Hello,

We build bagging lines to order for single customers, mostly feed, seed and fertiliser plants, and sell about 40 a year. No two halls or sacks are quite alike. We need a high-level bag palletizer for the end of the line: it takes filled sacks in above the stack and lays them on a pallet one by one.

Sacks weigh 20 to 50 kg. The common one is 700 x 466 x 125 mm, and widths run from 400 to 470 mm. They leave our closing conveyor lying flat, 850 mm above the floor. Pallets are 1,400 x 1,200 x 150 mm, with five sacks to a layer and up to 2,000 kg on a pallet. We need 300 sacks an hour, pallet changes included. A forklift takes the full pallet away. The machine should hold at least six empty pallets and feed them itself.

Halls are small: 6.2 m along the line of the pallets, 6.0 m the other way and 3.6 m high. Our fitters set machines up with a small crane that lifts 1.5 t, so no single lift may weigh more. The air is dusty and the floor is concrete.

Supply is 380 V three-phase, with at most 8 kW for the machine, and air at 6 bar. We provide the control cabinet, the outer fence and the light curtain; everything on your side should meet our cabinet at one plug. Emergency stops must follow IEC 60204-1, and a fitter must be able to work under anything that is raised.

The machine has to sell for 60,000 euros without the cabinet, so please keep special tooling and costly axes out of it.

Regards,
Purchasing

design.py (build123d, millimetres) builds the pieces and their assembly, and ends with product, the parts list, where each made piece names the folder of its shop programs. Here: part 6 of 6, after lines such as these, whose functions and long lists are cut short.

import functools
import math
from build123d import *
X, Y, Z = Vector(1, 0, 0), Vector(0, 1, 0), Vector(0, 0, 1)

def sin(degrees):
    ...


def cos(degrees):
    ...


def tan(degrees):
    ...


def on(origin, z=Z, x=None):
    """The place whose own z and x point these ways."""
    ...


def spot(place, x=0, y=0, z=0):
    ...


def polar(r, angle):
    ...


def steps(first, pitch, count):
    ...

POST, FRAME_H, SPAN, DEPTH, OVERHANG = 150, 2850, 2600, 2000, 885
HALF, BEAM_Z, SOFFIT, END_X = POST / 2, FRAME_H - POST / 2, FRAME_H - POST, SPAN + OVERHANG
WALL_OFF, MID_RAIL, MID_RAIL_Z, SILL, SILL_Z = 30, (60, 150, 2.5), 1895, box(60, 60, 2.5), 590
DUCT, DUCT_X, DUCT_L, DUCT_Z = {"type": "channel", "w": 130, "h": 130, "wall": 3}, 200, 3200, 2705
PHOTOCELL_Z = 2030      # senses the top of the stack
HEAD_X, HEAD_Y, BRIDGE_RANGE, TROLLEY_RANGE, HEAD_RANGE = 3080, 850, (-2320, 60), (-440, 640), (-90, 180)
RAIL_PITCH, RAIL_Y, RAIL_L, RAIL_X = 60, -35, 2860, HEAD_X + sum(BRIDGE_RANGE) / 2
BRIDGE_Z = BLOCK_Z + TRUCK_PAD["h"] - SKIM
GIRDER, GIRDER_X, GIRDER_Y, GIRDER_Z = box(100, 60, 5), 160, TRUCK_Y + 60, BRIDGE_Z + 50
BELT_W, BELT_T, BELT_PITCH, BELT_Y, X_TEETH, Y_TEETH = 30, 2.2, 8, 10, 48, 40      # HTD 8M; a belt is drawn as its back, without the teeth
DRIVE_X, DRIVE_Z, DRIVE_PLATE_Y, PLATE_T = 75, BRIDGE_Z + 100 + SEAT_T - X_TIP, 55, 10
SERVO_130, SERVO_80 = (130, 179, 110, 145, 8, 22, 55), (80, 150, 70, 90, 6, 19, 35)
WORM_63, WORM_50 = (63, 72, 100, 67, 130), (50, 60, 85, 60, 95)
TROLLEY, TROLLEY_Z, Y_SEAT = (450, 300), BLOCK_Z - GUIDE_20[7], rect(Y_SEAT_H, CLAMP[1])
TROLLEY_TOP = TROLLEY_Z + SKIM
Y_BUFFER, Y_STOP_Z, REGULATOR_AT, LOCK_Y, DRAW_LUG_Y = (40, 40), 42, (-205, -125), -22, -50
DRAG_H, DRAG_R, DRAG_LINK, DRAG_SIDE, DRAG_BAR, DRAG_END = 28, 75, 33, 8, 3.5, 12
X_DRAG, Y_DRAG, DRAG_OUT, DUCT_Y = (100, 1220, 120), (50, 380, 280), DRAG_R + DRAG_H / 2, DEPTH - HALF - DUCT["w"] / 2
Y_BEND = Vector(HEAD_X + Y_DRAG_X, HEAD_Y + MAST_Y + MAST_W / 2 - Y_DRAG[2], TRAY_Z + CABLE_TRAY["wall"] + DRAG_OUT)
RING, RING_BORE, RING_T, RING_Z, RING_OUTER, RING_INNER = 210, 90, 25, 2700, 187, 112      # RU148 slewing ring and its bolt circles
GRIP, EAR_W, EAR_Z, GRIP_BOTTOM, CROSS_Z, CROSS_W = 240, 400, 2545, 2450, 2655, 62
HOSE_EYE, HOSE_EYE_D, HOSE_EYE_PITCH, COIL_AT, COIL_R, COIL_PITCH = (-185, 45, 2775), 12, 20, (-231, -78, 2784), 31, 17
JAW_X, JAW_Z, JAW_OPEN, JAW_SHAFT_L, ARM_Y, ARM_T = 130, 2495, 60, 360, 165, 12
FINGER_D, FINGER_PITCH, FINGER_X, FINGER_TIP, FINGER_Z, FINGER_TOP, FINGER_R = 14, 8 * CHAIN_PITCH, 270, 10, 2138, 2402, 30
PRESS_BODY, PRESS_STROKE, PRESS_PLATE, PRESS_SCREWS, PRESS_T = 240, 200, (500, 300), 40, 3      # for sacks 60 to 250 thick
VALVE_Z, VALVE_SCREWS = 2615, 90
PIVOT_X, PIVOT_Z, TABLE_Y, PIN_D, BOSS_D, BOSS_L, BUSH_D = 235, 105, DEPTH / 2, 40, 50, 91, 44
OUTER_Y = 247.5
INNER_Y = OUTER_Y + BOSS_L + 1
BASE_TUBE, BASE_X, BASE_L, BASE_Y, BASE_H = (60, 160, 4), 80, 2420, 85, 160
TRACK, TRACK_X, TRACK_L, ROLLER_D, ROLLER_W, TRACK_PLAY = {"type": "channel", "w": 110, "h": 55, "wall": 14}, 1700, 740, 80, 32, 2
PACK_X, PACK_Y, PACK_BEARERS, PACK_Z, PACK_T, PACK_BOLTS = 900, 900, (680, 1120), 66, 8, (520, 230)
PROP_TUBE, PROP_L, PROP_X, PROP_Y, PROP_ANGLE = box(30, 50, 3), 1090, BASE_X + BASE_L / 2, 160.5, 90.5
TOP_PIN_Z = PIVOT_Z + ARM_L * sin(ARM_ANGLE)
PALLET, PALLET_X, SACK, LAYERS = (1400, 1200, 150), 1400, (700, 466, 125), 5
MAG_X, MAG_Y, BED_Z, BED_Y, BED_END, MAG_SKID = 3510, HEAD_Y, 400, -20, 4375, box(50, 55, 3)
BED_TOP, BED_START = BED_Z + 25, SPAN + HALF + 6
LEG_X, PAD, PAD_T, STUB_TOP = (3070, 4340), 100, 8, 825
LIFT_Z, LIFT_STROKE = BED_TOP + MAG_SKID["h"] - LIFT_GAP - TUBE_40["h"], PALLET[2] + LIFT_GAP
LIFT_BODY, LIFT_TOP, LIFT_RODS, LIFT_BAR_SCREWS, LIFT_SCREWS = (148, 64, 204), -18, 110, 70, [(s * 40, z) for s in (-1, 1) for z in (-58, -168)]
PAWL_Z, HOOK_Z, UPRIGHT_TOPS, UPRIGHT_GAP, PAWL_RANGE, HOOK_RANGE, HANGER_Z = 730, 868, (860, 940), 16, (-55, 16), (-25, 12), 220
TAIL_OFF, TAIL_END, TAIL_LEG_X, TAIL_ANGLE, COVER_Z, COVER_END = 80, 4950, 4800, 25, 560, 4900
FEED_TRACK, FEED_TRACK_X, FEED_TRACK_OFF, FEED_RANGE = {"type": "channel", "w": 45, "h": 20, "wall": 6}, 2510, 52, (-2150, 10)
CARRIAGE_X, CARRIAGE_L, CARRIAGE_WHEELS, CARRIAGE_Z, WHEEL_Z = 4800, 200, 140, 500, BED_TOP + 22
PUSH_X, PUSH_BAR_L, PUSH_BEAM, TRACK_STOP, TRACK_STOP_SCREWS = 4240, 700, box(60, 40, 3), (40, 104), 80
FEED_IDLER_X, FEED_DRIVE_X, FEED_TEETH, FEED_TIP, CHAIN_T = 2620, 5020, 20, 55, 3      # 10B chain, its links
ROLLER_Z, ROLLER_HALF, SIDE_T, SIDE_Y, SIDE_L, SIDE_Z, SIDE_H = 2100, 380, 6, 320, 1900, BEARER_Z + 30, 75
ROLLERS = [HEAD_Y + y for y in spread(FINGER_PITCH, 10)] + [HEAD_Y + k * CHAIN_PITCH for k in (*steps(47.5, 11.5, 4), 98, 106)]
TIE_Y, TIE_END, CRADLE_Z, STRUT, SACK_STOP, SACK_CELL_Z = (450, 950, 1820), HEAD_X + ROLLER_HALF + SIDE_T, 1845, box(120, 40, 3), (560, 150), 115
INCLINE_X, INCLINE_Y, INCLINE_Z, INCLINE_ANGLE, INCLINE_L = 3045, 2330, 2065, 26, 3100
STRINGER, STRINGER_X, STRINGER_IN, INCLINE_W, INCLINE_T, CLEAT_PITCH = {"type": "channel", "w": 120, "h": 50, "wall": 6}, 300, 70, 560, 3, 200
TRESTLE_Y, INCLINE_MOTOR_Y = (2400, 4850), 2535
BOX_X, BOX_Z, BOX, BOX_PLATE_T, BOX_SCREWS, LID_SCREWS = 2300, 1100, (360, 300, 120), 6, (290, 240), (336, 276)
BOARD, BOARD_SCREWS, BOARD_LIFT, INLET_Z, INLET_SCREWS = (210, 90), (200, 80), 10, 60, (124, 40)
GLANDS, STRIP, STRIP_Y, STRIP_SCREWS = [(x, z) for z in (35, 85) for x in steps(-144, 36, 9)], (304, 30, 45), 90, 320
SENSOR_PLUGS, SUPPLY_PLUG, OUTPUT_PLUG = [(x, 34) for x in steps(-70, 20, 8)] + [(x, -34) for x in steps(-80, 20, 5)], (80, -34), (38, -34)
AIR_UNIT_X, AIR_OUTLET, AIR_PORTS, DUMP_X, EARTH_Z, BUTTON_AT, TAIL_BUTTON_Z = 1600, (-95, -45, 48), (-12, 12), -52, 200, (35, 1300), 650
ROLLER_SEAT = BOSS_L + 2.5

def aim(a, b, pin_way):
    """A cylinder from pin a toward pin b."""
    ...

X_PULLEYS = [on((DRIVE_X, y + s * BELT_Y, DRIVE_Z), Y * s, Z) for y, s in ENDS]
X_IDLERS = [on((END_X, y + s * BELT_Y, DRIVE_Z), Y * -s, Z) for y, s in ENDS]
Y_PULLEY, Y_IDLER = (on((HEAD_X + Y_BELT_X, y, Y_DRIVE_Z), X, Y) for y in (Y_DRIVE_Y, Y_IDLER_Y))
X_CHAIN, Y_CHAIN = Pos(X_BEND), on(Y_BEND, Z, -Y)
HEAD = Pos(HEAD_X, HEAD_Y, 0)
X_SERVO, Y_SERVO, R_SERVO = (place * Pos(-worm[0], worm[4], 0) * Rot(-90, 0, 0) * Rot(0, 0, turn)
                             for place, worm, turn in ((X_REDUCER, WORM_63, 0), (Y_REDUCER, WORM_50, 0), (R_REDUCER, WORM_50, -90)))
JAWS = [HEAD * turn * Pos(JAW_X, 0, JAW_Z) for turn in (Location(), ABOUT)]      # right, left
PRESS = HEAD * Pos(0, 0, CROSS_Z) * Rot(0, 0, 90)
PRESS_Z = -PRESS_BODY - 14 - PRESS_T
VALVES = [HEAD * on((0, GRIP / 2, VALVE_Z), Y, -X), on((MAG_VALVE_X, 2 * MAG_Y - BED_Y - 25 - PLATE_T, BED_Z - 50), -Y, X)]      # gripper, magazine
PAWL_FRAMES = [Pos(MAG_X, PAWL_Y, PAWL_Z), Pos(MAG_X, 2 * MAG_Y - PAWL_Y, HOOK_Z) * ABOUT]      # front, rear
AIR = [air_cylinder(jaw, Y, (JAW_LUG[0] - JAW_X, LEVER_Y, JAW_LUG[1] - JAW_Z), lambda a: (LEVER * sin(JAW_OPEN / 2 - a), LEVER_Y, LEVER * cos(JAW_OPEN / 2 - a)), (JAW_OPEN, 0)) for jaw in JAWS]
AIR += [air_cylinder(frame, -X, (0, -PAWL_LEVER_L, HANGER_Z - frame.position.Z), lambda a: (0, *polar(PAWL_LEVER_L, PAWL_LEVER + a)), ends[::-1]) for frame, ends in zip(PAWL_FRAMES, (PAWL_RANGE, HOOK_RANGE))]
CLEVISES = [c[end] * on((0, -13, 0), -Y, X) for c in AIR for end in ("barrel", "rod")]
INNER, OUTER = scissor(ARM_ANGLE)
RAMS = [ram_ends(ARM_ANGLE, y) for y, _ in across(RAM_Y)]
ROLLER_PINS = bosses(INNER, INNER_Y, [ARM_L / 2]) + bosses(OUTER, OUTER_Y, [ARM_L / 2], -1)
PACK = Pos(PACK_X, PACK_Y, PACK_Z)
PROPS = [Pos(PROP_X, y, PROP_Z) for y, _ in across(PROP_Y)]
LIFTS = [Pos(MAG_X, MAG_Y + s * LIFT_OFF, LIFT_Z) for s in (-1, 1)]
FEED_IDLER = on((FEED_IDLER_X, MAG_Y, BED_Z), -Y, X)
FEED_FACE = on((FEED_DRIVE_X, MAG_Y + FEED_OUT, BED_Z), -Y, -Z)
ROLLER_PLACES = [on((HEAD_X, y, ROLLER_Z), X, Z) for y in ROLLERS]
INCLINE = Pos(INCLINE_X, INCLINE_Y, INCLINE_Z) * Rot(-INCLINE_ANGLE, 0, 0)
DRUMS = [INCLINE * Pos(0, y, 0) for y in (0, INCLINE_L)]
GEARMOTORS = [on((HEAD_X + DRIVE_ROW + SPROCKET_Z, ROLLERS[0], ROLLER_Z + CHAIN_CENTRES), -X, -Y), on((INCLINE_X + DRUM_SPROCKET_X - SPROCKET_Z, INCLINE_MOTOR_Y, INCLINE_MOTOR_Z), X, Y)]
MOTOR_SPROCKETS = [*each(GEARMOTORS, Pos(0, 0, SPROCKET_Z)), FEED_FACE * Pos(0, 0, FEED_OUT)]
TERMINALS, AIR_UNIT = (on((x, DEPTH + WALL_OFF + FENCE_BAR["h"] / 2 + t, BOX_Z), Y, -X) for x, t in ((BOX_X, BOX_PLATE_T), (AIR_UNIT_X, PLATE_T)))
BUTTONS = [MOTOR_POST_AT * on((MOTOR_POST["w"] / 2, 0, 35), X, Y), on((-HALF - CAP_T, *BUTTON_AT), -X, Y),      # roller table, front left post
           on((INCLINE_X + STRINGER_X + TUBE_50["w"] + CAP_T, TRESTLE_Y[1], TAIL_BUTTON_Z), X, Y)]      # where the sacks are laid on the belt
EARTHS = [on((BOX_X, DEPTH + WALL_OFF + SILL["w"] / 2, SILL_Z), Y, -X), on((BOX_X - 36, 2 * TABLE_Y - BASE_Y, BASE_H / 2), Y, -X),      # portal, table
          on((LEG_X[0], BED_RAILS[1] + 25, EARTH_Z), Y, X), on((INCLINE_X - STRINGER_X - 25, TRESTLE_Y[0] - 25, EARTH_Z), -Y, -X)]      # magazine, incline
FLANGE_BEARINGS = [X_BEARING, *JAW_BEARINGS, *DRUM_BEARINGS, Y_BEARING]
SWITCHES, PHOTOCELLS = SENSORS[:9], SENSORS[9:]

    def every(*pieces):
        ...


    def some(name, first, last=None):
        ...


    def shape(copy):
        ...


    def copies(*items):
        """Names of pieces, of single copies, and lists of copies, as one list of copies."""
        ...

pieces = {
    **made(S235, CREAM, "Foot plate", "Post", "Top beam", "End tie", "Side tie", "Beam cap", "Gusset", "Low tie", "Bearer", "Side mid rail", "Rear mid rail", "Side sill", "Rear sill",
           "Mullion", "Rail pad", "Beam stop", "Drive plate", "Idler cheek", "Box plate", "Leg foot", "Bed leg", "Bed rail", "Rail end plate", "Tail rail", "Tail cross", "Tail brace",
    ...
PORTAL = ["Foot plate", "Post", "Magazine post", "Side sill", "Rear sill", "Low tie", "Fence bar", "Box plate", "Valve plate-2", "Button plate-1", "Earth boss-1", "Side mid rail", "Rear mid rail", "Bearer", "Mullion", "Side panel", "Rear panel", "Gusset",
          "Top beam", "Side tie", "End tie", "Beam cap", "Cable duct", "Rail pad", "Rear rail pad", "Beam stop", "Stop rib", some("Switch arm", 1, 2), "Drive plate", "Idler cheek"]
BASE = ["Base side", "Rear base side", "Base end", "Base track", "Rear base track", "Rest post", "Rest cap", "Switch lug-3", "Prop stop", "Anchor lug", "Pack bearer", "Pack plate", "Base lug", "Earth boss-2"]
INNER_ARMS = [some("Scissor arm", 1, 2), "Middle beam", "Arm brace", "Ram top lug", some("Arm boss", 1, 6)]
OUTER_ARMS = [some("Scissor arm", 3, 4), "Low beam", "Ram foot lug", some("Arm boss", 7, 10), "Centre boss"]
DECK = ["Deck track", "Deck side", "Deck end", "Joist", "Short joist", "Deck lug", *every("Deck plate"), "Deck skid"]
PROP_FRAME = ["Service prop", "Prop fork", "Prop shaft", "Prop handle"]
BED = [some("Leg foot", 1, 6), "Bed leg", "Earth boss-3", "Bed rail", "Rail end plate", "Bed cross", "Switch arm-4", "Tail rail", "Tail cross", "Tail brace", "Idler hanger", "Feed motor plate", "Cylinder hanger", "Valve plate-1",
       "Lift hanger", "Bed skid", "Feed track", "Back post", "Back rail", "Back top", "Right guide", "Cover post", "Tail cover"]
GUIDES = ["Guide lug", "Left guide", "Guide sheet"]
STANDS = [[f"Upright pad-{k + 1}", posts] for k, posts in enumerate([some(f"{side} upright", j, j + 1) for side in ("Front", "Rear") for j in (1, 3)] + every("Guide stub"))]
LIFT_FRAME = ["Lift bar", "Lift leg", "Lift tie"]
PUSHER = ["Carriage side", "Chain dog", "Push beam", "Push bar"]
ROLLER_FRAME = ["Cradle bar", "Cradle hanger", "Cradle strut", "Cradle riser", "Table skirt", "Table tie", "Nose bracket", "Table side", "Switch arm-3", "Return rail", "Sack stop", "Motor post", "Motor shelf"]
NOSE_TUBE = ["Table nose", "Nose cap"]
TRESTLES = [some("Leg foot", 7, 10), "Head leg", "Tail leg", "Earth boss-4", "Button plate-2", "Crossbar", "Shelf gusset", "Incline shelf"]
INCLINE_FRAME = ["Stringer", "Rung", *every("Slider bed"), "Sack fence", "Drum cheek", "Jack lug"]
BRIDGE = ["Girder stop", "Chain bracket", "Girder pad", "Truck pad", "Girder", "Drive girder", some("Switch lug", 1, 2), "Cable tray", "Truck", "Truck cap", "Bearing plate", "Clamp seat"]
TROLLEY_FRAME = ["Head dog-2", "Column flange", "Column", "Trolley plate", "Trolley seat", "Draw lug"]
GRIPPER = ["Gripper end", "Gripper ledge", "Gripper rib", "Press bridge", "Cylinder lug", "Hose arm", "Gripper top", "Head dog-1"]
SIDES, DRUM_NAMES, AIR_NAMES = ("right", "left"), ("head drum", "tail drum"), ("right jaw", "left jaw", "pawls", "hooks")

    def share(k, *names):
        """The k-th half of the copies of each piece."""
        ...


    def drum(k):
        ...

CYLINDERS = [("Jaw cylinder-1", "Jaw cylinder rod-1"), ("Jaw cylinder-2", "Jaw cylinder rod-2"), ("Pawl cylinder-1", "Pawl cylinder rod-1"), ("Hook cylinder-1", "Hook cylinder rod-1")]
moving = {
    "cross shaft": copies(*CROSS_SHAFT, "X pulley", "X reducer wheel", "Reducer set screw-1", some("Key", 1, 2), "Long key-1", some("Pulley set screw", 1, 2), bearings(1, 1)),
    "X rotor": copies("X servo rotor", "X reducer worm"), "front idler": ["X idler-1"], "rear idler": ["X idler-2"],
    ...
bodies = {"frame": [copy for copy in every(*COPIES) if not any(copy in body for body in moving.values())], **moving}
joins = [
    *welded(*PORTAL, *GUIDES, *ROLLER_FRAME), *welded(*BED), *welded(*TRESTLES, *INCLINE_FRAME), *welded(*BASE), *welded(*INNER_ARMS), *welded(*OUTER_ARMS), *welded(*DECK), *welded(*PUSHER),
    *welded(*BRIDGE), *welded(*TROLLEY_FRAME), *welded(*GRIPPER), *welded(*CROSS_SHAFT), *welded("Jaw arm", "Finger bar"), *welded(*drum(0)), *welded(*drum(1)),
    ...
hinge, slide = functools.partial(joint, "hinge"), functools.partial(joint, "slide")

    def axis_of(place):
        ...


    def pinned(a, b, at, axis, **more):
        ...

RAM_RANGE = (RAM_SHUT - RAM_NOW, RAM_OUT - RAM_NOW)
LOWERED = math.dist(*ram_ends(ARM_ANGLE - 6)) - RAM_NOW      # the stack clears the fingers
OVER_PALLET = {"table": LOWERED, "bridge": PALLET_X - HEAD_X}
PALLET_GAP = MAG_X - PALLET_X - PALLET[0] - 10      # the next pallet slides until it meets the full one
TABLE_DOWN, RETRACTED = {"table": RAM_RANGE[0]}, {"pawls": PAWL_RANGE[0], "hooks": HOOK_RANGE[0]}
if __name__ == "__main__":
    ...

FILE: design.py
    joints = [
        slide("bridge", "frame", (HEAD_X, RAIL_Y, BRIDGE_Z), X, BRIDGE_RANGE, after={"table": LOWERED}),
        slide("trolley", "bridge", (HEAD_X + GIRDER_X, HEAD_Y, TROLLEY_Z), Y, TROLLEY_RANGE, after=OVER_PALLET),
        hinge("head", "trolley", (HEAD_X, HEAD_Y, RING_Z), Z, HEAD_RANGE, after=OVER_PALLET),
        slide("press", "head", PRESS * Pos(0, 0, -PRESS_BODY), -Z, (0, PRESS_STROKE)),
        hinge("cross shaft", "frame", X_PULLEYS[0], Y), hinge("X rotor", "frame", X_SERVO, axis_of(X_SERVO)),
        hinge("front idler", "frame", X_IDLERS[0], Y), hinge("rear idler", "frame", X_IDLERS[1], Y),
        hinge("trolley shaft", "bridge", Y_PULLEY, X), hinge("Y rotor", "bridge", Y_SERVO, axis_of(Y_SERVO)), hinge("trolley idler", "bridge", Y_IDLER, X),
        hinge("head rotor", "trolley", R_SERVO, axis_of(R_SERVO)),
        hinge("right jaw", "head", JAWS[0], -Y, (0, JAW_OPEN)), hinge("left jaw", "head", JAWS[1], Y, (0, JAW_OPEN)),
        hinge("pawls", "frame", PAWL_FRAMES[0], X, PAWL_RANGE), hinge("hooks", "frame", PAWL_FRAMES[1], -X, HOOK_RANGE),
        *[j for name, c, base in zip(AIR_NAMES, AIR, ("head", "head", "frame", "frame")) for j in (
            hinge(f"{name} barrel", base, c["barrel"], c["pin"]), slide(f"{name} rod", f"{name} barrel", c["barrel"] * Pos(0, 0, 45), axis_of(c["barrel"]), c["range"]))],
        hinge("inner arms", "frame", (PIVOT_X, INNER_Y, PIVOT_Z), -Y), hinge("outer arms", "inner arms", INNER * Pos(0, INNER_Y, 0), Y), hinge("deck", "outer arms", (PIVOT_X, OUTER_Y, TOP_PIN_Z), -Y),
        *[hinge(f"table roller {k + 1}", "inner arms" if k < 2 else "outer arms", place, Y) for k, place in enumerate(ROLLER_PINS)],
        *[j for k, (foot, top) in enumerate(RAMS, 1) for j in (
            hinge(f"ram {k} barrel", "outer arms", foot, Y), slide("table" if k == 1 else "rear ram", f"ram {k} barrel", (foot + top) / 2, top - foot, RAM_RANGE, moves=f"ram {k} rod"))],
        hinge("props", "frame", PROPS[0], Y, (0, PROP_ANGLE)),
        slide("pusher", "frame", (CARRIAGE_X, MAG_Y, WHEEL_Z), X, FEED_RANGE, after=TABLE_DOWN),
        slide("stack lift", "frame", LIFTS[0] * Pos(LIFT_RODS / 2, 0, -100), Z, (0, LIFT_STROKE)),
        slide("next pallet", "frame", (MAG_X, MAG_Y, BED_TOP + MAG_SKID["h"]), -X, (0, PALLET_GAP), loose=True),
        slide("spare pallet", "frame", (MAG_X, MAG_Y, BED_TOP + MAG_SKID["h"] + PALLET[2]), Z, (0, 600), loose=True, after=RETRACTED),
        hinge("feed shaft", "frame", MOTOR_SPROCKETS[2], Y), hinge("feed idler", "frame", FEED_IDLER, Y),
        hinge("roller drive", "frame", MOTOR_SPROCKETS[0], X), hinge("incline drive", "frame", MOTOR_SPROCKETS[1], X),
        *[hinge(f"roller {k}", "frame", place, X) for k, place in enumerate(ROLLER_PLACES, 1)], *[hinge(name, "frame", place, X) for name, place in zip(DRUM_NAMES, DRUMS)]]
    loops = [
        *[pinned(f"{name} rod", name, c["rod"].position, c["pin"]) for name, c in zip(AIR_NAMES, AIR)],
        *[pinned(f"ram {k} rod", "inner arms", top, Y) for k, (_, top) in enumerate(RAMS, 1)],
        *[pinned("deck" if k < 2 else "frame", f"table roller {k + 1}", spot(place, z=ROLLER_SEAT + ROLLER_W / 2), Y, type="slot", along=list(X)) for k, place in enumerate(ROLLER_PINS)]]

    def belt(follows, drive, wheels, band, **more):
        return {"follows": follows, "drive": drive, "between": wheels, "belt": band, **more}

    def reducer(follows, drive, name, ratio):
        return {"follows": follows, "drive": drive, "ratio": ratio, "between": [f"{name} reducer worm-1", f"{name} reducer wheel-1"], "unit": True}

    # The three timing belts are open lengths between their clamps. They and the chains are drawn as closed bands that stand still
    couples = [
        belt("cross shaft", "bridge", ["X pulley-1", "Clamp seat-1"], "X belt-1", ratio=360 / (BELT_PITCH * X_TEETH)), reducer("X rotor", "cross shaft", "X", 10),
        belt("front idler", "cross shaft", ["X idler-1", "X pulley-1"], "X belt-1"), belt("rear idler", "cross shaft", ["X idler-2", "X pulley-2"], "X belt-2"),
        belt("trolley shaft", "trolley", ["Y pulley-1", "Belt clamp-1"], "Y belt-1", ratio=360 / (BELT_PITCH * Y_TEETH)), reducer("Y rotor", "trolley shaft", "Y", 10),
        belt("trolley idler", "trolley shaft", ["Y idler-1", "Y pulley-1"], "Y belt-1"), reducer("head rotor", "head", "Head", 50),
        belt("feed shaft", "pusher", ["Feed sprocket-1", "Chain dog-1"], "Feed chain-1", ratio=360 / (15.875 * FEED_TEETH)), belt("feed idler", "feed shaft", ["Feed idler-1", "Feed sprocket-1"], "Feed chain-1"),
        belt("roller 1", "roller drive", ["Roller-1", "Motor sprocket-1"], "Drive chain-1"),
        *[belt(f"roller {k}", "roller 1", [f"Roller-{k}", "Roller-1"], "Line chain-1") for k in range(2, len(ROLLERS) + 1)],
        belt("head drum", "incline drive", ["Drum sprocket-1", "Motor sprocket-2"], "Drive chain-2"), belt("tail drum", "head drum", ["Drum shell-2", "Drum shell-1"], "Incline belt-1")]

    def stop(name, at, *between):
        return {"joint": name, "at": at, "between": list(between)}

    stops = [
        *[stop("bridge", at, f"Truck cap-{k}", f"Bridge buffer-{k}") for k, at in enumerate(BRIDGE_RANGE, 1)],
        *[stop("trolley", at, "Trolley plate-1", f"Buffer-{k}") for k, at in enumerate(TROLLEY_RANGE, 1)],
        *[stop("pusher", at, "Carriage side-1", end) for at, end in zip(FEED_RANGE, ("Track block-1", "Track stop-1"))],
        *[stop("stack lift", at, "Lift slide-1", "Lift cylinder-1") for at in (0, LIFT_STROKE)],
        stop("props", 0, "Service prop-1", "Pack bearer-1"), stop("props", PROP_ANGLE, "Service prop-1", "Prop stop-1"),
        *[stop("press", at, "Press slide-1", "Press cylinder-1") for at in (0, PRESS_STROKE)],
        *[stop(f"{name} rod", at, rod, barrel) for name, c, (barrel, rod) in zip(AIR_NAMES, AIR, CYLINDERS) for at in c["range"]],
        *[stop(name, at, f"Ram rod-{k}", f"Ram-{k}") for k, name in ((1, "table"), (2, "rear ram")) for at in RAM_RANGE]]

    def drive(name, fixed, running, rated, peak, speed, **more):
        return {"joint": name, "by": [fixed, running], "rated": rated, "peak": peak, "speed": speed, **more}

    drives = [
        # 6 Nm x 10 x 0.85 on a radius of 61 gives 830 N; 245 kg with a sack need 610 N for 2.5 m/s2. The brake stops 275 J in 210, and two buffers take 300 J
        drive("bridge", "X servo-1", "X servo rotor-1", 700, 2100, 1500, brake=True),
        # 2.4 Nm x 10 x 0.85 on a radius of 51 gives 400 N; 155 kg need 310 N for 2 m/s2. The brake stops 78 J in 125, and two buffers take 90 J
        drive("trolley", "Servo-1", "Servo rotor-1", 380, 1100, 1000, brake=True),
        # 2.4 Nm x 50 x 0.6 gives 72 Nm; 6.5 kg m2 need 45 Nm for half a turn in 1.4 s
        drive("head", "Servo-2", "Servo rotor-2", 60, 120, 300, brake=True),
        # 1178 N out and 1057 N in at 6 bar. A jaw needs 65 Nm to close under 50 kg and lift it, and 52 Nm to hold it while the bridge starts; it has 87 when shut.
        # Pawls and hooks need 80 Nm for six pallets. The pilot check valves of all four cylinders stand as their brakes
        *[drive(name, *pair, *torques, 150, brake=True) for name, pair, torques in zip(AIR_NAMES, CYLINDERS, [(68, 90)] * 2 + [(105, 135)] * 2)],
        drive("press", "Press cylinder-1", "Press slide-1", 360, 480, 300),
        # Two cylinders on one valve; six pallets and the lift's frame weigh 1500 N. Their pilot check valves stand as the brake
        drive("stack lift", "Lift cylinder-1", "Lift slide-1", 1800, 2350, 150, brake=True),
        # 2 t at the bottom need 62 kN on each ram, 123 bar; a full lift takes 28 s. Both rams share one pump, and its check valve stands as their brake
        *[drive(name, f"Ram-{k}", f"Ram rod-{k}", 70000, 80000, 10, brake=True) for k, name in ((1, "table"), (2, "rear ram"))],
        drive("pusher", "Feed gearmotor-1", "Feed gearmotor shaft-1", 1500, 2000, 185),
        # Rollers and belt both run at 0.45 m/s; two sacks on the incline need 45 Nm
        drive("roller drive", "Roller gearmotor-1", "Roller gearmotor shaft-1", 48, 96, 840),
        drive("incline drive", "Incline gearmotor-1", "Incline gearmotor shaft-1", 96, 140, 420, brake=True)]

    # ------------------------------------------------------------ Order of assembly
    def put(way, travel, *items):
        """One step for each item. way: where it comes from."""
        return [{"put": copies(item), "from": list(way), "travel": travel} for item in items]

    def lead(item, *path, **more):
        return [{"put": copies(item), "path": [list(move) for move in path], **more}]

    def push(travel, *items, then=None):
        """Screws, pins and bushes come along their own axes, one by one; a negative travel is from their other end."""
        return [step for copy in copies(*items) for step in lead(copy, axis_of(shape(copy).location) * travel, *([then] if then else []))]

    def bench(name, *parts):
        return [{"group": name, "steps": [step for part in parts for step in part]}]

    def wrap(*items):
        return [{"put": copies(item), "in_place": "threaded"} for item in items]

    def flange_bearing(k):
        return put(axis_of(FLANGE_BEARINGS[k - 1]), 80, [f"Bearing housing-{k}", f"Bearing insert-{k}"])

    def bolts(first, last):
        return push(40, some("Bearing bolt", 2 * first - 1, 2 * last))

    def worm_unit(name):
        return copies(f"{name} reducer", f"{name} reducer worm", f"{name} reducer wheel")

    def servo(k, place):
        return put(axis_of(place), 80, [f"Servo-{k}", f"Servo rotor-{k}"]) + push(170, some("Servo screw", 4 * k - 3, 4 * k))

    def keys(*items):
        return [step for copy in copies(*items) for step in put(spot(shape(copy).location, x=1) - shape(copy).location.position, 15, copy)]

    def sensors(*numbers):
        """The proximity switches and then the photocells are screwed in from behind, and locked."""
        return [step for k in numbers for step in push(-90, every("Proximity switch", "Photocell")[k - 1]) + push(70, f"Switch nut-{k}")]

    def guides(name, way, aside):
        """Each rail comes with its blocks, which are slid aside from the screws that they cover."""
        rails = [share(k, f"{name} rail", f"{name} block") for k in (0, 1)]
        slid = {"aside": {block: list(aside) for block in every(f"{name} block")}}
        covered = lambda screw: any(shape(screw).distance_to(shape(block)) < 6 for block in slid["aside"])
        return put(way, 100, *rails) + [step | (slid if covered(step["put"][0]) else {}) for step in push(60, f"{name} rail screw")]

    def axle(k):
        return push(20, some("Axle washer", 2 * k - 1, 2 * k)) + push(110, f"Idler axle-{k}") + push(25, f"Axle nut-{k}")

    def clevis(k, out):
        place = CLEVISES[k - 1]
        return push(35, f"Clevis pin-{k}", then=out) + lead(f"Clevis clip-{k}", spot(place, x=-18) - place.position, out)

    def jaw(k):
        """Cylinder and lever go in before the shaft, which is threaded through arms, bearings and lever."""
        out, parts = X * (1 - 2 * k), [share(k, name) for name in ("Finger bar", "Jaw arm", "Jaw plate", "Jaw plate washer", "Jaw plate screw", "Finger", "Finger pin")]
        return [*put(axis_of(AIR[k]["barrel"]), 400, list(CYLINDERS[k])), *clevis(2 * k + 1, out * -400), *put(-Z, 300, f"Jaw lever-{k + 1}"), *clevis(2 * k + 2, out * 200),
                *bench(f"{SIDES[k]} jaw", put(Z, 80, *parts[:2]), put(-Z, 80, *parts[2:6]), push(40, parts[6])), *put(-Z, 120, f"@{SIDES[k]} jaw"), *put(Y, 420, f"Jaw shaft-{k + 1}"),
                *push(60, some("Spring pin", 3 * k + 1, 3 * k + 3)), *push(30, some("Bearing set screw", 2 * k + 2, 2 * k + 3))]

    UP_SLOPE = axis_of(INCLINE)
    order = [
        *put(Z, 3000, *PORTAL), *put(X, 1200, *GUIDES), *bench("roller frame", put(Z, 700, *ROLLER_FRAME)), *put(X, 1200, "@roller frame"),
        *push(-60, "Side pane", "Rear pane"), *push(300, "Pane screw"), *push(30, "Pane washer", "Pane nut"), *sensors(1, 2, 11),
        *bench("nose", put(Z, 100, *NOSE_TUBE)), *put(-Y, 100, "@nose"), *push(100, "Nose bolt"), *push(30, "Nose nut"),
        *bench("table",
               put(Z, 500, *BASE, "Power pack", *PROP_FRAME[:2]), put(Y, 2200, *PROP_FRAME[2:]), push(300, "Pack screw"),
               bench("outer arms", put(Z, 1500, *OUTER_ARMS[:3]), push(-120, *OUTER_ARMS[3:], some("Pivot bush", 7, 12))), put(Z, 1500, "@outer arms"),
               bench("inner arms", put(Z, 1500, *INNER_ARMS[:4]), push(-120, INNER_ARMS[4], some("Pivot bush", 1, 6))), put(Z, 1500, "@inner arms"),
               push(-220, "Centre pin"), push(30, "Keeper screw"), put(Z, 1200, *[moving[f"ram {k} barrel"] + moving[f"ram {k} rod"] for k in (1, 2)]), push(-110, "Ram pin"),
               *[bench(f"table roller {k}", put(Z, 50, f"Table roller-{k}"), push(-50, f"Roller bush-{k}")) for k in (1, 2, 3, 4)],
               push(-150, some("Pivot pin", 1, 2)), *[lead(f"@table roller {k}", -X * 400, Z * 150) for k in (3, 4)], push(-150, some("Roller pin", 3, 4)),
               *[lead(some("Crescent ring", k, k + 1), -X * 400, Z * 150) for k in (3, 7)],
               bench("deck", put(Z, 200, *DECK)), put(Z, 300, "@deck"), push(-150, some("Pivot pin", 3, 4)), push(20, "Circlip"), push(30, "Pin screw"),
               put(X, 600, "@table roller 1", "@table roller 2"), push(-150, some("Roller pin", 1, 2)), put(X, 600, some("Crescent ring", 1, 2), some("Crescent ring", 5, 6)), sensors(3, 4)),
        *lead("@table", Z * 30, -Y * 2300),
        *[step for k in range(1, len(ROLLERS) + 1) for step in put(Z, 100, [f"Roller-{k}", f"Roller spindle-{k}"])], *push(30, "Roller screw"), *wrap("Line chain"),
        *put(X, 60, "Chain guide"), *push(30, "Chain guide screw"),
        *bench("roller drive", put(Z, 100, copies("Roller gearmotor", "Roller gearmotor shaft")), push(60, "Motor sprocket-1"), push(20, "Sprocket set screw-1"), push(20, some("Guard standoff", 1, 2))),
        *lead("@roller drive", Z * 20, -Y * 400), *push(180, "Motor screw"), *wrap("Drive chain-1"),
        *lead("Roller guard", Z * 60, -X * 300), *push(200, some("Guard screw", 1, 2)), *sensors(10, 12),
        *bench("magazine",
               put(Z, 1700, *BED[:-1]), put(X, 700, BED[-1]),
               *[bench(f"stand {k}", put(Z, 600, *stand)) + put(Y if k in (3, 4) else Z, 500, f"@stand {k}") for k, stand in enumerate(STANDS, 1)],
               put(-Z, 400, "Pad clamp"), push(90, "Pad bolt"), push(-11.5, "Pawl bush", then=Y * 100),
               put(-Z, 450, *[[f"Lift cylinder-{k}", f"Lift slide-{k}"] for k in (1, 2)]), push(40, "Lift screw"), put(Z, 1300, LIFT_FRAME[0]), push(60, "Lift bar screw"), put(-Z, 450, *LIFT_FRAME[1:]),
               put(-X, 150, copies("Feed idler", "Feed idler sleeve")), axle(3),
               bench("pusher", put(Z, 100, *PUSHER), push(30, "Carriage wheel")), put(-X, 2500, "@pusher"), put(Z, 30, "Track stop"), push(20, "Track stop screw"),
               put(-X, 60, "Track block"), push(30, "Track block screw"), sensors(5, 6, 13),
               put(Y, 150, copies("Feed gearmotor", "Feed gearmotor shaft")), push(25, some("Reducer screw", 9, 12)), put(-Y, 60, "Feed sprocket"), push(20, "Sprocket set screw-3"),
               wrap(copies("Feed chain", "Chain link")), push(120, "Dog bolt", "Dog nut"),
               push(20, some("Guard standoff", 5, 6)), put(-Y, 100, "Feed guard"), push(20, some("Guard screw", 5, 6)),
               put(Z, 1300, "Pallet-2", "Pallet-3"), put(Z, 900, *map(list, CYLINDERS[2:]), "Pawl lever-1"), lead("Pawl lever-2", Z * 45, Y * 300), put(-Y, 200, "Pawl", share(0, "Collar")), put(Y, 200, "Hook", share(1, "Collar")),
               put(X, 1000, "Pawl shaft", "Hook shaft"), push(120, "Collar set screw"), push(60, some("Spring pin", 7, 12)), *[clevis(2 * k + 1, out * 300) + clevis(2 * k + 2, out * 300) for k, out in ((2, -Y), (3, Y))],
               put(-Z, 150, "Valve block-2"), push(40, some("Valve screw", 3, 4))),
        *put(X, 2600, "@magazine"), *push(30, "Post bolt"),
        *bench("incline",
               put(Z, 2100, *TRESTLES), put(UP_SLOPE, 200, *INCLINE_FRAME[:-2]), put(-X, 80, ["Drum cheek-1", "Jack lug-2"]), put(X, 80, ["Drum cheek-2", "Jack lug-1"]),
               put(DRUMS[1].position - DRUMS[0].position, 200, "Take-up cheek"), push(50, "Take-up washer", "Take-up bolt", "Take-up nut"),
               put(X, 500, copies("Incline gearmotor", "Incline gearmotor shaft")), push(50, "Motor bolt"), push(30, "Motor washer", "Motor nut"), push(60, "Motor sprocket-2"), push(20, "Sprocket set screw-2"),
               *[bench(name, put(X, 800, *drum(k))) + put(UP_SLOPE, 200, f"@{name}") for k, name in enumerate(DRUM_NAMES)],
               *[flange_bearing(k) for k in (6, 7, 8, 9)], bolts(6, 9), push(30, some("Bearing set screw", 6, 9)), push(80, "Drum jack nut", "Drum jack screw"),
               put(X, 60, "Drum sprocket"), push(60, "Spring pin-13"), wrap("Incline belt", "Drive chain-2"),
               push(20, some("Guard standoff", 3, 4)), put(X, 100, "Incline guard"), push(20, some("Guard screw", 3, 4)),
               put(-UP_SLOPE, 20, "Tail guard spacer"), put(DRUMS[1].position - DRUMS[0].position, 400, "Tail guard"), push(40, "Tail guard screw")),
        *put(Y, 500, "@incline"), *push(60, "Button box"), *push(70, "Button screw"), *push(40, "Stop button"),
        *guides("X", Z, -X * 100), *push(30, "Bridge buffer"),
        *bench("bridge",
               put(Z, 200, *BRIDGE), sensors(7, 8), push(30, "Buffer"), guides("Y", -Z, Y * 300),
               put(X, 100, worm_unit("Y")), push(100, "Y reducer screw"), servo(1, Y_SERVO),
               put(Z, 150, "Y pulley"), bench("trolley shaft", put(Z, 30, "Trolley shaft"), keys("Key-3", "Long key-2")), put(X, 320, "@trolley shaft"),
               flange_bearing(10), bolts(10, 10), push(80, "Pulley set screw-3", "Bearing set screw-10"), push(20, "Reducer set screw-2"),
               lead(copies("Y idler", "Y idler sleeve"), -X * 60, Z * 150), push(160, "Y idler axle"), push(30, "Axle nut-4", then=Z * 150),
               bench("trolley",
                     put(Z, 200, *TROLLEY_FRAME, "Tension seat"), push(40, "Seat lock washer", "Seat lock screw"), push(45, "Draw screw", then=Z * 50), push(-30, "Air regulator"),
                     push(90, "Proximity switch-9"), push(70, "Switch nut-9"),
                     bench("head drive", put(Z, 100, "Head drive plate", worm_unit("Head")), push(30, some("Reducer screw", 5, 8)), servo(2, R_SERVO)),
                     put(Z, 100, "@head drive"), push(120, "Head drive screw"),
                     put(-Z, 40, copies("Slewing outer ring", "Slewing inner ring")), push(40, "Ring screw"),
                     bench("head shaft", put(Z, 30, "Head shaft"), keys(some("Long key", 3, 4)), put(-Z, 100, "Head hub"), push(30, "Hub set screw"), push(-30, "Dowel")),
                     put(-Z, 320, "@head shaft"), push(20, "Reducer set screw-3"),
                     bench("gripper", put(Z, 300, *GRIPPER), push(20, "Grommet"), put(-Z, 260, copies("Press cylinder", "Press slide")), push(200, "Press screw"),
                           push(30, "Valve block-1"), push(40, some("Valve screw", 1, 2)), *[flange_bearing(k) for k in (2, 3, 4, 5)], bolts(2, 5)),
                     put(-Z, 40, "@gripper"), push(350, "Hub screw"), jaw(0), jaw(1), lead("Press plate", -Z * 5, Y * 700), push(350, "Press plate screw")),
               put(-Z, 200, "@trolley"), push(40, "Y block screw"), wrap("Y belt"), lead("Belt clamp", Z * 10, -X * 62, Z * 150), push(150, "Y clamp screw"),
               put(-X, 120, "Chain mast"), push(30, "Mast screw"),
               wrap(copies("X drag chain", "X drag chain loop"), copies("Y drag chain", "Y drag chain loop")), push(20, some("Drag chain screw", 3, 8))),
        *lead("@bridge", Z * 20, -X * 40, Z * 1100), *push(130, "X block screw"), *push(20, some("Drag chain screw", 1, 2)),
        *bench("cross shaft", put(Z, 50, "Torque tube"), push(-100, "Stub shaft"), keys("Long key-1"), put(-Y, 250, worm_unit("X")), push(60, "Reducer set screw-1"),
               put(Y, 150, ["Bearing housing-1", "Bearing insert-1"]), push(30, "Bearing set screw-1"), keys(some("Key", 1, 2))),
        *put(Z, 200, "@cross shaft"), *push(30, some("Reducer screw", 1, 4)), *bolts(1, 1), *push(-80, "X pulley"), *push(80, some("Pulley set screw", 1, 2)),
        *put(Z, 80, copies("X servo", "X servo rotor")), *push(220, "X servo screw"),
        *put(Z, 150, ["X idler-1", "X idler sleeve-1"], ["X idler-2", "X idler sleeve-2"]), *axle(1), *axle(2),
        *wrap(*every("X belt")), *put(Z, 30, *every("Clamp cap")), *push(30, "X clamp screw"), *push(35, "Belt jack screw"),
        *push(60, "Air unit", some("Valve screw", 5, 6)), *push(20, "Earth lug", "Earth screw"),
        *put(Y, 30, "Terminal box"), *push(140, "Box screw", "Terminal strip", "Strip screw", "Board spacer", "Sensor board", "Board screw"), *push(30, "Supply connector", "Connector screw", "Terminal lid", "Lid screw"),
        *lead("Pallet-1", Z * 20, -Y * 1700), *put(Z, 300, *[some("Sack", 5 * k + 1, 5 * k + 5) for k in range(LAYERS)])]

    # ------------------------------------------------------------ Cables and hoses
    def cable(d, *runs, finish="black rubber", bend=3.3):
        """runs: a body and the corners of the way on it. Corners are rounded to bend diameters; between two runs the cable hangs free."""
        through = []
        for body, *corners in runs:
            corners = [Vector(c) for c, before in zip(corners, [None, *corners]) if before is None or math.dist(c, before) > 0.1]
            ways = [(b - a).normalized() for a, b in zip(corners, corners[1:])]
            stations = [(corners[0], ways[0])]
            for corner, a, b in zip(corners[1:], ways, ways[1:]):
                back = max(bend * d * tan(a.get_angle(b) / 2), 2)
                stations += [(corner - a * back, a), (corner + b * back, b)] * (a.get_angle(b) > 1)
            through += [[body, [round(v, 1) for v in at], [round(v, 3) + 0 for v in way]] for at, way in [*stations, (corners[-1], ways[-1])]]
        return {"d": d, "finish": finish, "through": through}

    def walk(start, *moves):
        """Corners from a start. A move is a point, or the coordinates that change: dict(z=1500)."""
        corners = [Vector(c) for c in (start if isinstance(start, list) else [start])]
        for move in moves:
            corners.append(Vector(*[move.get(axis, v) for axis, v in zip("xyz", corners[-1])]) if isinstance(move, dict) else Vector(move))
        return corners

    def into(start, *moves, place, at, way, lead_in=40):
        """The same, ending on a plug or port that stands at 'at' on a place and faces 'way'."""
        end = spot(place, *at)
        out = spot(place, *(Vector(at) + way * lead_in))
        return walk(start, *[{axis: v for axis, v in zip("xyz", out) if axis in move} if isinstance(move, str) else move for move in moves]) + [out, end]

    to_x, to_y, to_z = (lambda v, axis=axis: {axis: v} for axis in "xyz")
    WALL_Y = DEPTH + HALF + 10

    def from_strip(k, side=1):
        """From a terminal strip's side through a gland of the inner row, or from its top through one of the outer row."""
        gx, gz = GLANDS[k]
        start = [(gx, side * (STRIP_Y + STRIP[1] / 2), gz)] if gz < STRIP[2] else [(gx, side * STRIP_Y, 5 + STRIP[2]), (gx, side * STRIP_Y, gz)]
        return [spot(TERMINALS, *at) for at in (*start, (gx, side * 230, gz))]

    def from_board(plug, k):
        """From a terminal of the sensor board, over the terminal strip and through a gland of the outer row."""
        (px, py), (gx, gz) = SENSOR_PLUGS[plug], GLANDS[len(GLANDS) // 2 + k]
        side = math.copysign(1, py)
        return [spot(TERMINALS, px, py, BOARD_LIFT + 16), spot(TERMINALS, px, py, gz), spot(TERMINALS, gx, side * 125, gz), spot(TERMINALS, gx, side * 230, gz)]

    def from_air(k):
        x, y, z = AIR_OUTLET
        return [spot(AIR_UNIT, x, y + reach, z + AIR_PORTS[k]) for reach in (40, 200)]

    def aloft(start, lane, over_x, top=FRAME_H + 16):
        gap = (start[-1].Y - WALL_Y) / 2.5
        return walk(start, (start[-1].X - gap, WALL_Y, 1500), to_z(1830 + 10 * lane), to_x(over_x), to_z(top))

    def in_chain(place, chain, lane):
        """A lead's corners just inside a drag chain's fixed end, and round its bend to the moving end."""
        bend = [polar(DRAG_R / cos(15), a) for a in steps(-75, 30, 6)]
        return spot(place, 40 - chain[1], lane, -DRAG_R), [spot(place, x, lane, z) for x, z in ((0, -DRAG_R), *bend, (10 - chain[2], DRAG_R))]

    def to_bridge(start, lane):
        """Along the duct, through the X drag chain, and out beside the left girder."""
        fixed, moved = in_chain(X_CHAIN, X_DRAG, 36 - 9 * lane)
        ahead = walk(aloft(start, lane + 4, DUCT_X + 20 + 10 * lane), to_y(fixed.Y), (DUCT_X + 120 + 10 * lane, fixed.Y, fixed.Z), fixed)
        return ("frame", *ahead), walk(moved, to_x(Y_BEND.X + 18 - 9 * lane))

    def to_trolley(start, lane):
        """On along the tray, through the Y drag chain, and round the tray's edge."""
        ahead, risen = to_bridge(start, lane)
        fixed, moved = in_chain(Y_CHAIN, Y_DRAG, 18 - 9 * lane)
        return ahead, ("bridge", *walk(risen, to_z(fixed.Z), fixed)), walk(moved, to_y(moved[-1].Y + 45 + 9 * lane), to_x(fixed.X - 90))

    def plug(servo, k):
        return dict(at=(-servo[0] / 2 - (35, 15)[k], 0, (0.58, 0.88)[k] * servo[1]), way=-X)

    def sensor(place):
        return dict(place=place, at=(0, 0, -68), way=-Z, lead_in=25)

    def port(k, end):
        return dict(place=AIR[k]["barrel"], at=(42, 0, 58 + AIR[k]["stroke"] if end else 34), way=X, lead_in=25)

    def x_servo_lead(k):
        return cable((11, 7)[k], ("frame", *into(aloft(from_strip(8 - k), k, -60 + 11 * k), to_y(300), (-128, 200, FRAME_H + 60), "xy", place=X_SERVO, **plug(SERVO_130, k), lead_in=45 + 15 * k)))

    def y_servo_lead(k):
        fixed, moved = to_bridge(from_strip(6 - k), 5 + k)
        return cable(8 - k, fixed, ("bridge", *into(moved, "z", "x", place=Y_SERVO, **plug(SERVO_80, k), lead_in=42 + 40 * k)))

    def head_servo_lead(k):
        *fixed, moved = to_trolley(from_strip(4 - k), k)
        return cable(8 - k, *fixed, ("trolley", *into(moved, to_z(TROLLEY_TOP + 5), to_y(HEAD_Y - 10 * k), to_x(HEAD_X - 105), to_z(TROLLEY_Z + 168 - 20 * k), "y", place=R_SERVO, **plug(SERVO_80, k))))

    def y_switch_lead(k):
        """Along the top of the right girder, and down to the switch's angled plug."""
        fixed, moved = to_bridge(from_board(4 + k, 4 + k), 7 + k)
        return cable(5, fixed, ("bridge", *into(moved, to_z(BRIDGE_Z + 115), to_x(HEAD_X + GIRDER_X - 10 + 10 * k), "y", "x", place=SWITCHES[6 + k], at=(0, 5, -62), way=Y, lead_in=55)))

    def jaw_hose(k, end):
        """Under the rear end plate and round the press cylinder."""
        x = HEAD_X + (2 * k - 1) * (72, -72)[end]
        return cable(6, ("head", *into(valve_hose(0, 2 * k - 1, 2 * end - 1), to_z(GRIP_BOTTOM - 20 - 8 * end), dict(x=x, y=HEAD_Y + 105), *["y"] * k * end, "xy", **port(k, end))), finish=HOSE)

    def lift_hose(k, end):
        """Both lift cylinders hang on the magazine's third valve, by a Y-piece in each of its ports."""
        at = (-LIFT_BODY[0] / 2 - 12, 0, LIFT_TOP - (LIFT_BODY[2] - 20, 20)[end])
        return cable(6, ("frame", *into(valve_hose(1, 1, 2 * end - 1), to_z(180 - 10 * end), dict(x=MAG_X - 165 - 10 * end, y=LIFTS[k].position.Y), "z", place=LIFTS[k], at=at, way=-X, lead_in=25)), finish=RED_HOSE)

    def earth_lead(k, *way):
        return cable(5, ("frame", *into(*way, place=EARTHS[k], at=(0, 24, PLATE_T + 3), way=Y)), finish="#8fb023 plastic")

    def coiled(start, k, first):
        """The hose (0) and the valves' lead (1) cross the head's joint as a twin retractile coil: 0.9 m of it stretch round the column, where 0.5 m are needed.
        It ends in the eyes of the hose arm."""
        (x, y, z), r = COIL_AT, COIL_R / cos(30)
        turns = [spot(HEAD, x - r * sin(a), y + COIL_PITCH * (k / 2 + a / 360), z + r * cos(a)) for a in range(first, 4 * 360 + 151, 60)]
        eye = spot(HEAD, *HOSE_EYE) + Z * HOSE_EYE_PITCH * (k - 1)
        beyond = into([turns[-1], (eye.X, turns[-1].Y, eye.Z)], to_y(eye.Y + 33 + 10 * k), to_z(VALVE_Z + 20 + 10 * k), to_y(HEAD_Y + 215 + 10 * k), "x", "z",
                      place=VALVES[0], at=(24 - 24 * k, 20 * (1 - k), 52), way=Z, lead_in=43 + 10 * k)
        return ("trolley", *start, *turns[:-2], (turns[-3] + turns[-2]) / 2), ("head", (turns[-2] + turns[-1]) / 2, *beyond)

    def under(start, level):
        return walk(start, to_z(level))

    def valve_hose(valves, k, side):
        """Leaves one of the three valves downward."""
        return [spot(VALVES[valves], 24 * k + 5 * side, -45, 30 + 6 * (side + 1)), spot(VALVES[valves], 24 * k + 5 * side, -80, 30 + 6 * (side + 1))]

    def motor_box(motor, d, length):
        return dict(place=motor, at=(-d / 2 - 25, 0, 0.35 * length), way=-X)

    HOSE, RED_HOSE, FLOOR = "#2b2b2b plastic", "#e0325a plastic", 8
    HELICALS = [motor_box(motor * on((0, 0, -120), -Z, X), 166, 255) for motor in GEARMOTORS]
    REGULATOR = HEAD * Pos(*REGULATOR_AT, TROLLEY_Z - PLATE_T)
    *multicore, multicore_end = to_trolley(from_strip(2), 3)
    *air_line, air_end = to_trolley(from_air(0), 4)
    *home, home_end = to_trolley(from_board(3, 3), 2)
    REAR_RAIL_Y = 2 * MAG_Y - BED_Y + 35
    HANGING = [(2520, WALL_Y + 25, 1240), (2690, WALL_Y + 25, 975), (2745, WALL_Y + 25, 820), (2700, WALL_Y + 25, 560)]      # the magazine's hose, behind the rear right post
    COIL = [(MAG_X - 20 + 115 * sin(60 * k), 3 * k - 30, 245 - 6 * k + 115 * cos(60 * k)) for k in range(-1, 16)]      # spare hose under the magazine

    # Electrics. The cabinet (left out) holds the fused main switch, the PLC, three servo amplifiers, three inverters, the pump's contactor, the safety relay and the 24 V supply.
    # All reach the machine through the supply connector on the terminal box. Each lead is one sheath round all its cores, out, back and earth
    # Each drag chain is drawn as a lower run that lies still and a loop that goes with its moving end; the ties along the frame are left off
    # Rails: 380 V three-phase from the mains, 16 A; 24 V DC from the cabinet's supply, 5 A; sensor 24 V from the sensor board's 1 A fuse, 0.3 A; air at 6 bar from the air unit.
    # X servo: 1.5 kW amplifier, 7 A and 21 A peak, on 4 x 2.5 mm2 and a pair for its brake (24 V, 0.9 A; d 11); its encoder on a shielded lead (d 7); both over the side tie.
    # Y servo and head servo: 0.75 kW amplifiers, 4 A and 12 A peak, on 4 x 1 mm2 and a pair for the brake (24 V, 0.5 A; d 8), their encoders on shielded leads (d 7); through the drag chains.
    # Each amplifier's brake output switches its brake through a contact of the safety relay. The brakes close when the power fails.
    # Roller and feed motors: an inverter each, 2 A, on 4 x 1.5 mm2 (d 10). Incline motor: an inverter, and its relay for the brake, on 7 x 1 mm2 (d 10).
    # Pump motor: contactor and overload relay, 5 A, on 4 x 1.5 mm2 (d 10).
    # Lowering valve (24 V, 0.8 A, d 6) and the two valve blocks (24 V, 0.13 A a coil, 16-core d 8, which also brings back the reed switches): PLC outputs, fed by the safety relay, and PLC inputs.
    # Dump valve of the air unit (24 V, 0.13 A, and its monitor switch; d 6): the safety relay's output and feedback loop.
    # Three stop buttons: two channels each (d 6) to the safety relay. It has the servos slow down at the rates at which they start, and after 0.8 s takes their torque off and closes their brakes (stop category 1).
    # At once it takes torque off the inverters, drops the pump's contactor, shuts the lowering valve and cuts the valve coils; the dump valve vents all air once the bridge stands.
    # The press then goes slack; pilot check valves keep jaws, pawls, hooks and stack lift where they are, so that neither sack nor pallets fall.
    # The site's fence and light curtain, which close the open front and the magazine in use, are left out with the cabinet; they work on the same relay.
    # Earth: 6 mm2 (d 5) from the earth terminals to a screw of its own on the portal, the table, the magazine and the incline.
    cables = [
        *[lead_to(k) for lead_to in (x_servo_lead, y_servo_lead, head_servo_lead, y_switch_lead) for k in (0, 1)],
        *[cable(5, ("frame", *into(aloft(from_board(7 - k, 8 - k), 2 + k, -34 - 7 * k, SOFFIT + 4 + 8 * k), "x", "y", **sensor(SWITCHES[k]) | dict(lead_in=40)))) for k in (0, 1)],
        cable(5, *home, ("trolley", *into(home_end, "z", "y", **sensor(SWITCHES[8]) | dict(lead_in=40)))),
        cable(8, *multicore, *coiled(walk(multicore_end, to_z(TROLLEY_TOP + 18), to_y(HEAD_Y + COIL_AT[1] + 12), to_x(HEAD_X + COIL_AT[0] - COIL_R)), 1, 120)),
        cable(8, *air_line, ("trolley", *into(air_end, "z", "y", place=REGULATOR, at=(-10, 0, -45), way=-X, lead_in=20)), finish=HOSE),
        cable(8, *coiled(walk(spot(REGULATOR, 0, 10, -45), to_y(HEAD_Y + COIL_AT[1])), 0, 30), finish=HOSE),
        *[jaw_hose(k, end) for k in (0, 1) for end in (0, 1)],
        *[cable(6, ("head", *into(valve_hose(0, 0, s), "z", place=PRESS, at=(24, 5 * s, -PRESS_BODY + 20 - 8 * s), way=X)), finish=HOSE) for s in (-1, 1)],
        *[cable(10, ("frame", *[spot(TERMINALS, *at) for at in ((BOX[0] / 2, 15 * s, INLET_Z), (125, 15 * s, INLET_Z), (125, (STRIP_Y - STRIP[1] / 2) * s, 35))])) for s in (-1, 1)],
        *[cable(5, ("frame", *[spot(TERMINALS, x, *at) for at in ((y, BOARD_LIFT + 16), (y, 80), (-STRIP_Y, 80), (-STRIP_Y, 5 + STRIP[2]))])) for x, y in (SUPPLY_PLUG, OUTPUT_PLUG)],
        cable(5, ("frame", *into(from_board(2, 2), to_z(PHOTOCELL_Z), **sensor(PHOTOCELLS[1]) | dict(lead_in=60)))),
        cable(5, ("frame", *into(from_board(1, 1), "z", "x", **sensor(PHOTOCELLS[2]) | dict(lead_in=50)))),
        cable(5, ("frame", *into(from_board(0, 0), to_z(SIDE_Z - 50), to_x(TIE_END - 50), to_y(SIDE_Y + 60), (TIE_END + 24, SIDE_Y, SIDE_Z - 50), "z", "x", **sensor(PHOTOCELLS[0])))),
        cable(10, ("frame", *into(from_strip(1), to_z(SIDE_Z - 62), to_x(TIE_END - 35), to_y(TIE_Y[0] + 260), (TIE_END + 90, TIE_Y[0] + 200, SIDE_Z), "xz", **HELICALS[0]))),
        cable(6, ("frame", *into(from_strip(0), to_z(SIDE_Z - 74), to_x(TIE_END - 20), to_y(TIE_Y[0] + 130), "xz", place=BUTTONS[0], at=(28, 0, 35), way=X))),
        cable(6, ("frame", *into(under(from_strip(3, -1), SILL_Z + 50), to_x(-HALF - 9), to_y(130), "xz", place=BUTTONS[1], at=(28, 0, 35), way=X))),
        cable(6, ("frame", *into(under(from_strip(10, -1), FLOOR), to_y(TRESTLE_Y[0] - 70), to_x(INCLINE_X + STRINGER_X + 120), "y", "x", place=BUTTONS[2], at=(0, -35, 35), way=-Y))),
        cable(6, ("frame", *into(from_strip(15), "z", place=AIR_UNIT, at=(DUMP_X, AIR_OUTLET[1] + 15, 2 * AIR_OUTLET[2] + 4), way=Y, lead_in=310))),
        earth_lead(0, from_strip(4, -1)), earth_lead(1, under(from_strip(5, -1), 300), "y"),
        *[earth_lead(k, under(from_strip(gland, -1), 2 * FLOOR), to_y(DEPTH + 170 + 10 * k), "x", "y") for k, gland in ((2, 6), (3, 9))],
        cable(10, ("frame", *into(under(from_strip(0, -1), FLOOR), to_y(TRESTLE_Y[0] - 55), to_x(INCLINE_X + STRINGER_X + 25), "z", "x", **HELICALS[1]))),
        cable(10, ("frame", *into(under(from_strip(1, -1), BED_Z), to_x(BED_START + 60), to_y(REAR_RAIL_Y), to_x(BED_END + 30), (TAIL_LEG_X, MAG_Y + 280, BED_Z + WORM_50[0]), "x",
                                  **motor_box(FEED_FACE * Pos(0, 0, -WORM_50[2] / 2) * on((-WORM_50[0], WORM_50[4], 0), Y, Z), 140, 220)))),
        cable(5, ("frame", *into(under(from_board(8, 2), BED_Z + 15), to_x(BED_START + 45), to_y(REAR_RAIL_Y), to_x(BED_END + 30), (TAIL_LEG_X - 40, MAG_Y + 250, WHEEL_Z), "xz", **sensor(SWITCHES[4])))),
        cable(5, ("frame", *into(under(from_board(9, 3), BED_Z - 40), to_x(BED_START + 20), to_y(DEPTH - 150), "x", to_y(MAG_Y + 190), "z", **sensor(SWITCHES[5])))),
        cable(5, ("frame", *into(under(from_board(10, 4), BED_Z - 70), to_x(BED_START + 90), "y", **sensor(PHOTOCELLS[3]) | dict(lead_in=40)))),
        cable(8, ("frame", *into(under(from_strip(2, -1), BED_Z - 50), to_x(BED_START + 75), to_y(REAR_RAIL_Y - 230), "x", place=VALVES[1], at=(0, 0, 52), way=Z))),
        cable(10, ("frame", *into(from_air(1), to_z(1560), (HANGING[0][0], DEPTH + 200, 1560), *HANGING, (2760, DEPTH - 50, BED_Z - 110), to_x(LEG_X[0] + 150), to_y(120), (MAG_X - 230, -35, 290), *COIL,
                                  (MAG_X - 190, 40, 60), to_y(450), "xz", place=VALVES[1], at=(24, -20, 52), way=Z)), finish=RED_HOSE, bend=8),
        *[cable(6, ("frame", *into(valve_hose(1, k - 3, 2 * end - 1), to_z(BED_Z - 260 - 10 * end), dict(x=MAG_X - 70 - 10 * end, y=spot(AIR[k]["barrel"], 67).Y), "yz", **port(k, end))), finish=RED_HOSE) for k in (2, 3) for end in (0, 1)],
        *[lift_hose(k, end) for k in (0, 1) for end in (0, 1)],
        cable(5, ("frame", *into(under(from_board(12, 6), 260), "x", "y", **sensor(SWITCHES[2]) | dict(lead_in=44)))),
        cable(5, ("frame", *into(from_board(11, 5), "z", "x", **sensor(SWITCHES[3]) | dict(lead_in=44)))),
        cable(10, ("frame", *into(under(from_strip(8, -1), BASE_H + 20), to_x(PROP_X + 90), to_y(1810), to_z(FLOOR), to_y(1120), "z", "x", **motor_box(PACK * on((70, 0, 95), X, -Y), 170, 225)))),
        cable(6, ("frame", *into(under(from_strip(7, -1), BASE_H + 35), to_x(PROP_X + 105), to_y(1810), to_z(FLOOR), to_y(PACK_Y - 200), "z", "x", place=PACK, at=(40, -120, 110), way=-Y))),
        *[cable(14, ("frame", *walk(spot(PACK, 40, 35 * s, 195), to_z(330), (PACK_X + 140, PACK_Y + 240 * s + 40, 330), to_z(115), to_x(1450))),
                (f"ram {k} barrel", *[spot(aim(*RAMS[k - 1], Y), *at) for at in ((60, -130 * s, 110), (170, -130 * s, 110), (170, 0, 110), (80, 0, 110))])) for k, s in ((1, -1), (2, 1))]]

    PUSH_GAP, ROLL, HELD, SACK_Z = PUSH_X - MAG_X - PALLET[0] / 2, 720, 15, FINGER_Z + FINGER_D / 2
    show = [
        {"move": {"incline drive": ROLL / 2, "roller drive": ROLL, "table": LOWERED, "press": spot(PRESS, z=PRESS_Z).Z - SACK_Z - SACK[2]}, "seconds": 0.6},
        {"move": {"bridge": -950}, "seconds": 0.5},
        {"move": {"bridge": PALLET_X - SACK[0] / 2 - HEAD_X, "trolley": (SACK[1] - PALLET[1]) / 2, "head": 90}, "seconds": 0.8},
        {"move": {"right jaw": JAW_OPEN, "left jaw": JAW_OPEN, "press": 0}, "seconds": 0.4},
        {"move": {"bridge": -950, "trolley": 0, "head": 0, "right jaw": 0, "left jaw": 0}, "seconds": 0.8},
        {"move": {"bridge": 0, **TABLE_DOWN}, "seconds": 1},
        {"move": {"pawls": PAWL_RANGE[1], "hooks": HOOK_RANGE[1], "spare pallet": HELD}, "seconds": 0.7},
        {"move": {"pusher": -PUSH_GAP}, "seconds": 0.1},
        {"move": {"pusher": -PALLET_GAP - PUSH_GAP, "next pallet": PALLET_GAP}, "seconds": 1}]
    # Once a forklift has taken the full pallet, the pusher runs on and returns. The stack lift then rises under the stack, pawls and hooks swing clear, and the lift sets the stack down.
    product = {
        "name": "High-level gantry bag palletizer", "yearly": 40, "pieces": pieces, "bodies": bodies, "joins": joins, "joints": joints, "loops": loops, "couples": couples, "stops": stops,
        "drives": drives, "tools": [{"on": "Gripper top-1", "at": [HEAD_X, HEAD_Y, SACK_Z + SACK[2] / 2], "payload_kg": 50}],
        "carries": [{"on": ["Pallet-1"], "newtons": 20000}], "cables": cables, "order": order, "show": show,
        "stands": False, "mounted": every("Foot plate", "Anchor lug", "Leg foot"),
        "spec": {"grams": 2250000, "volts": 380, "watts": 8000}}      # the mass is an estimate, without cabinet, pallets and sacks
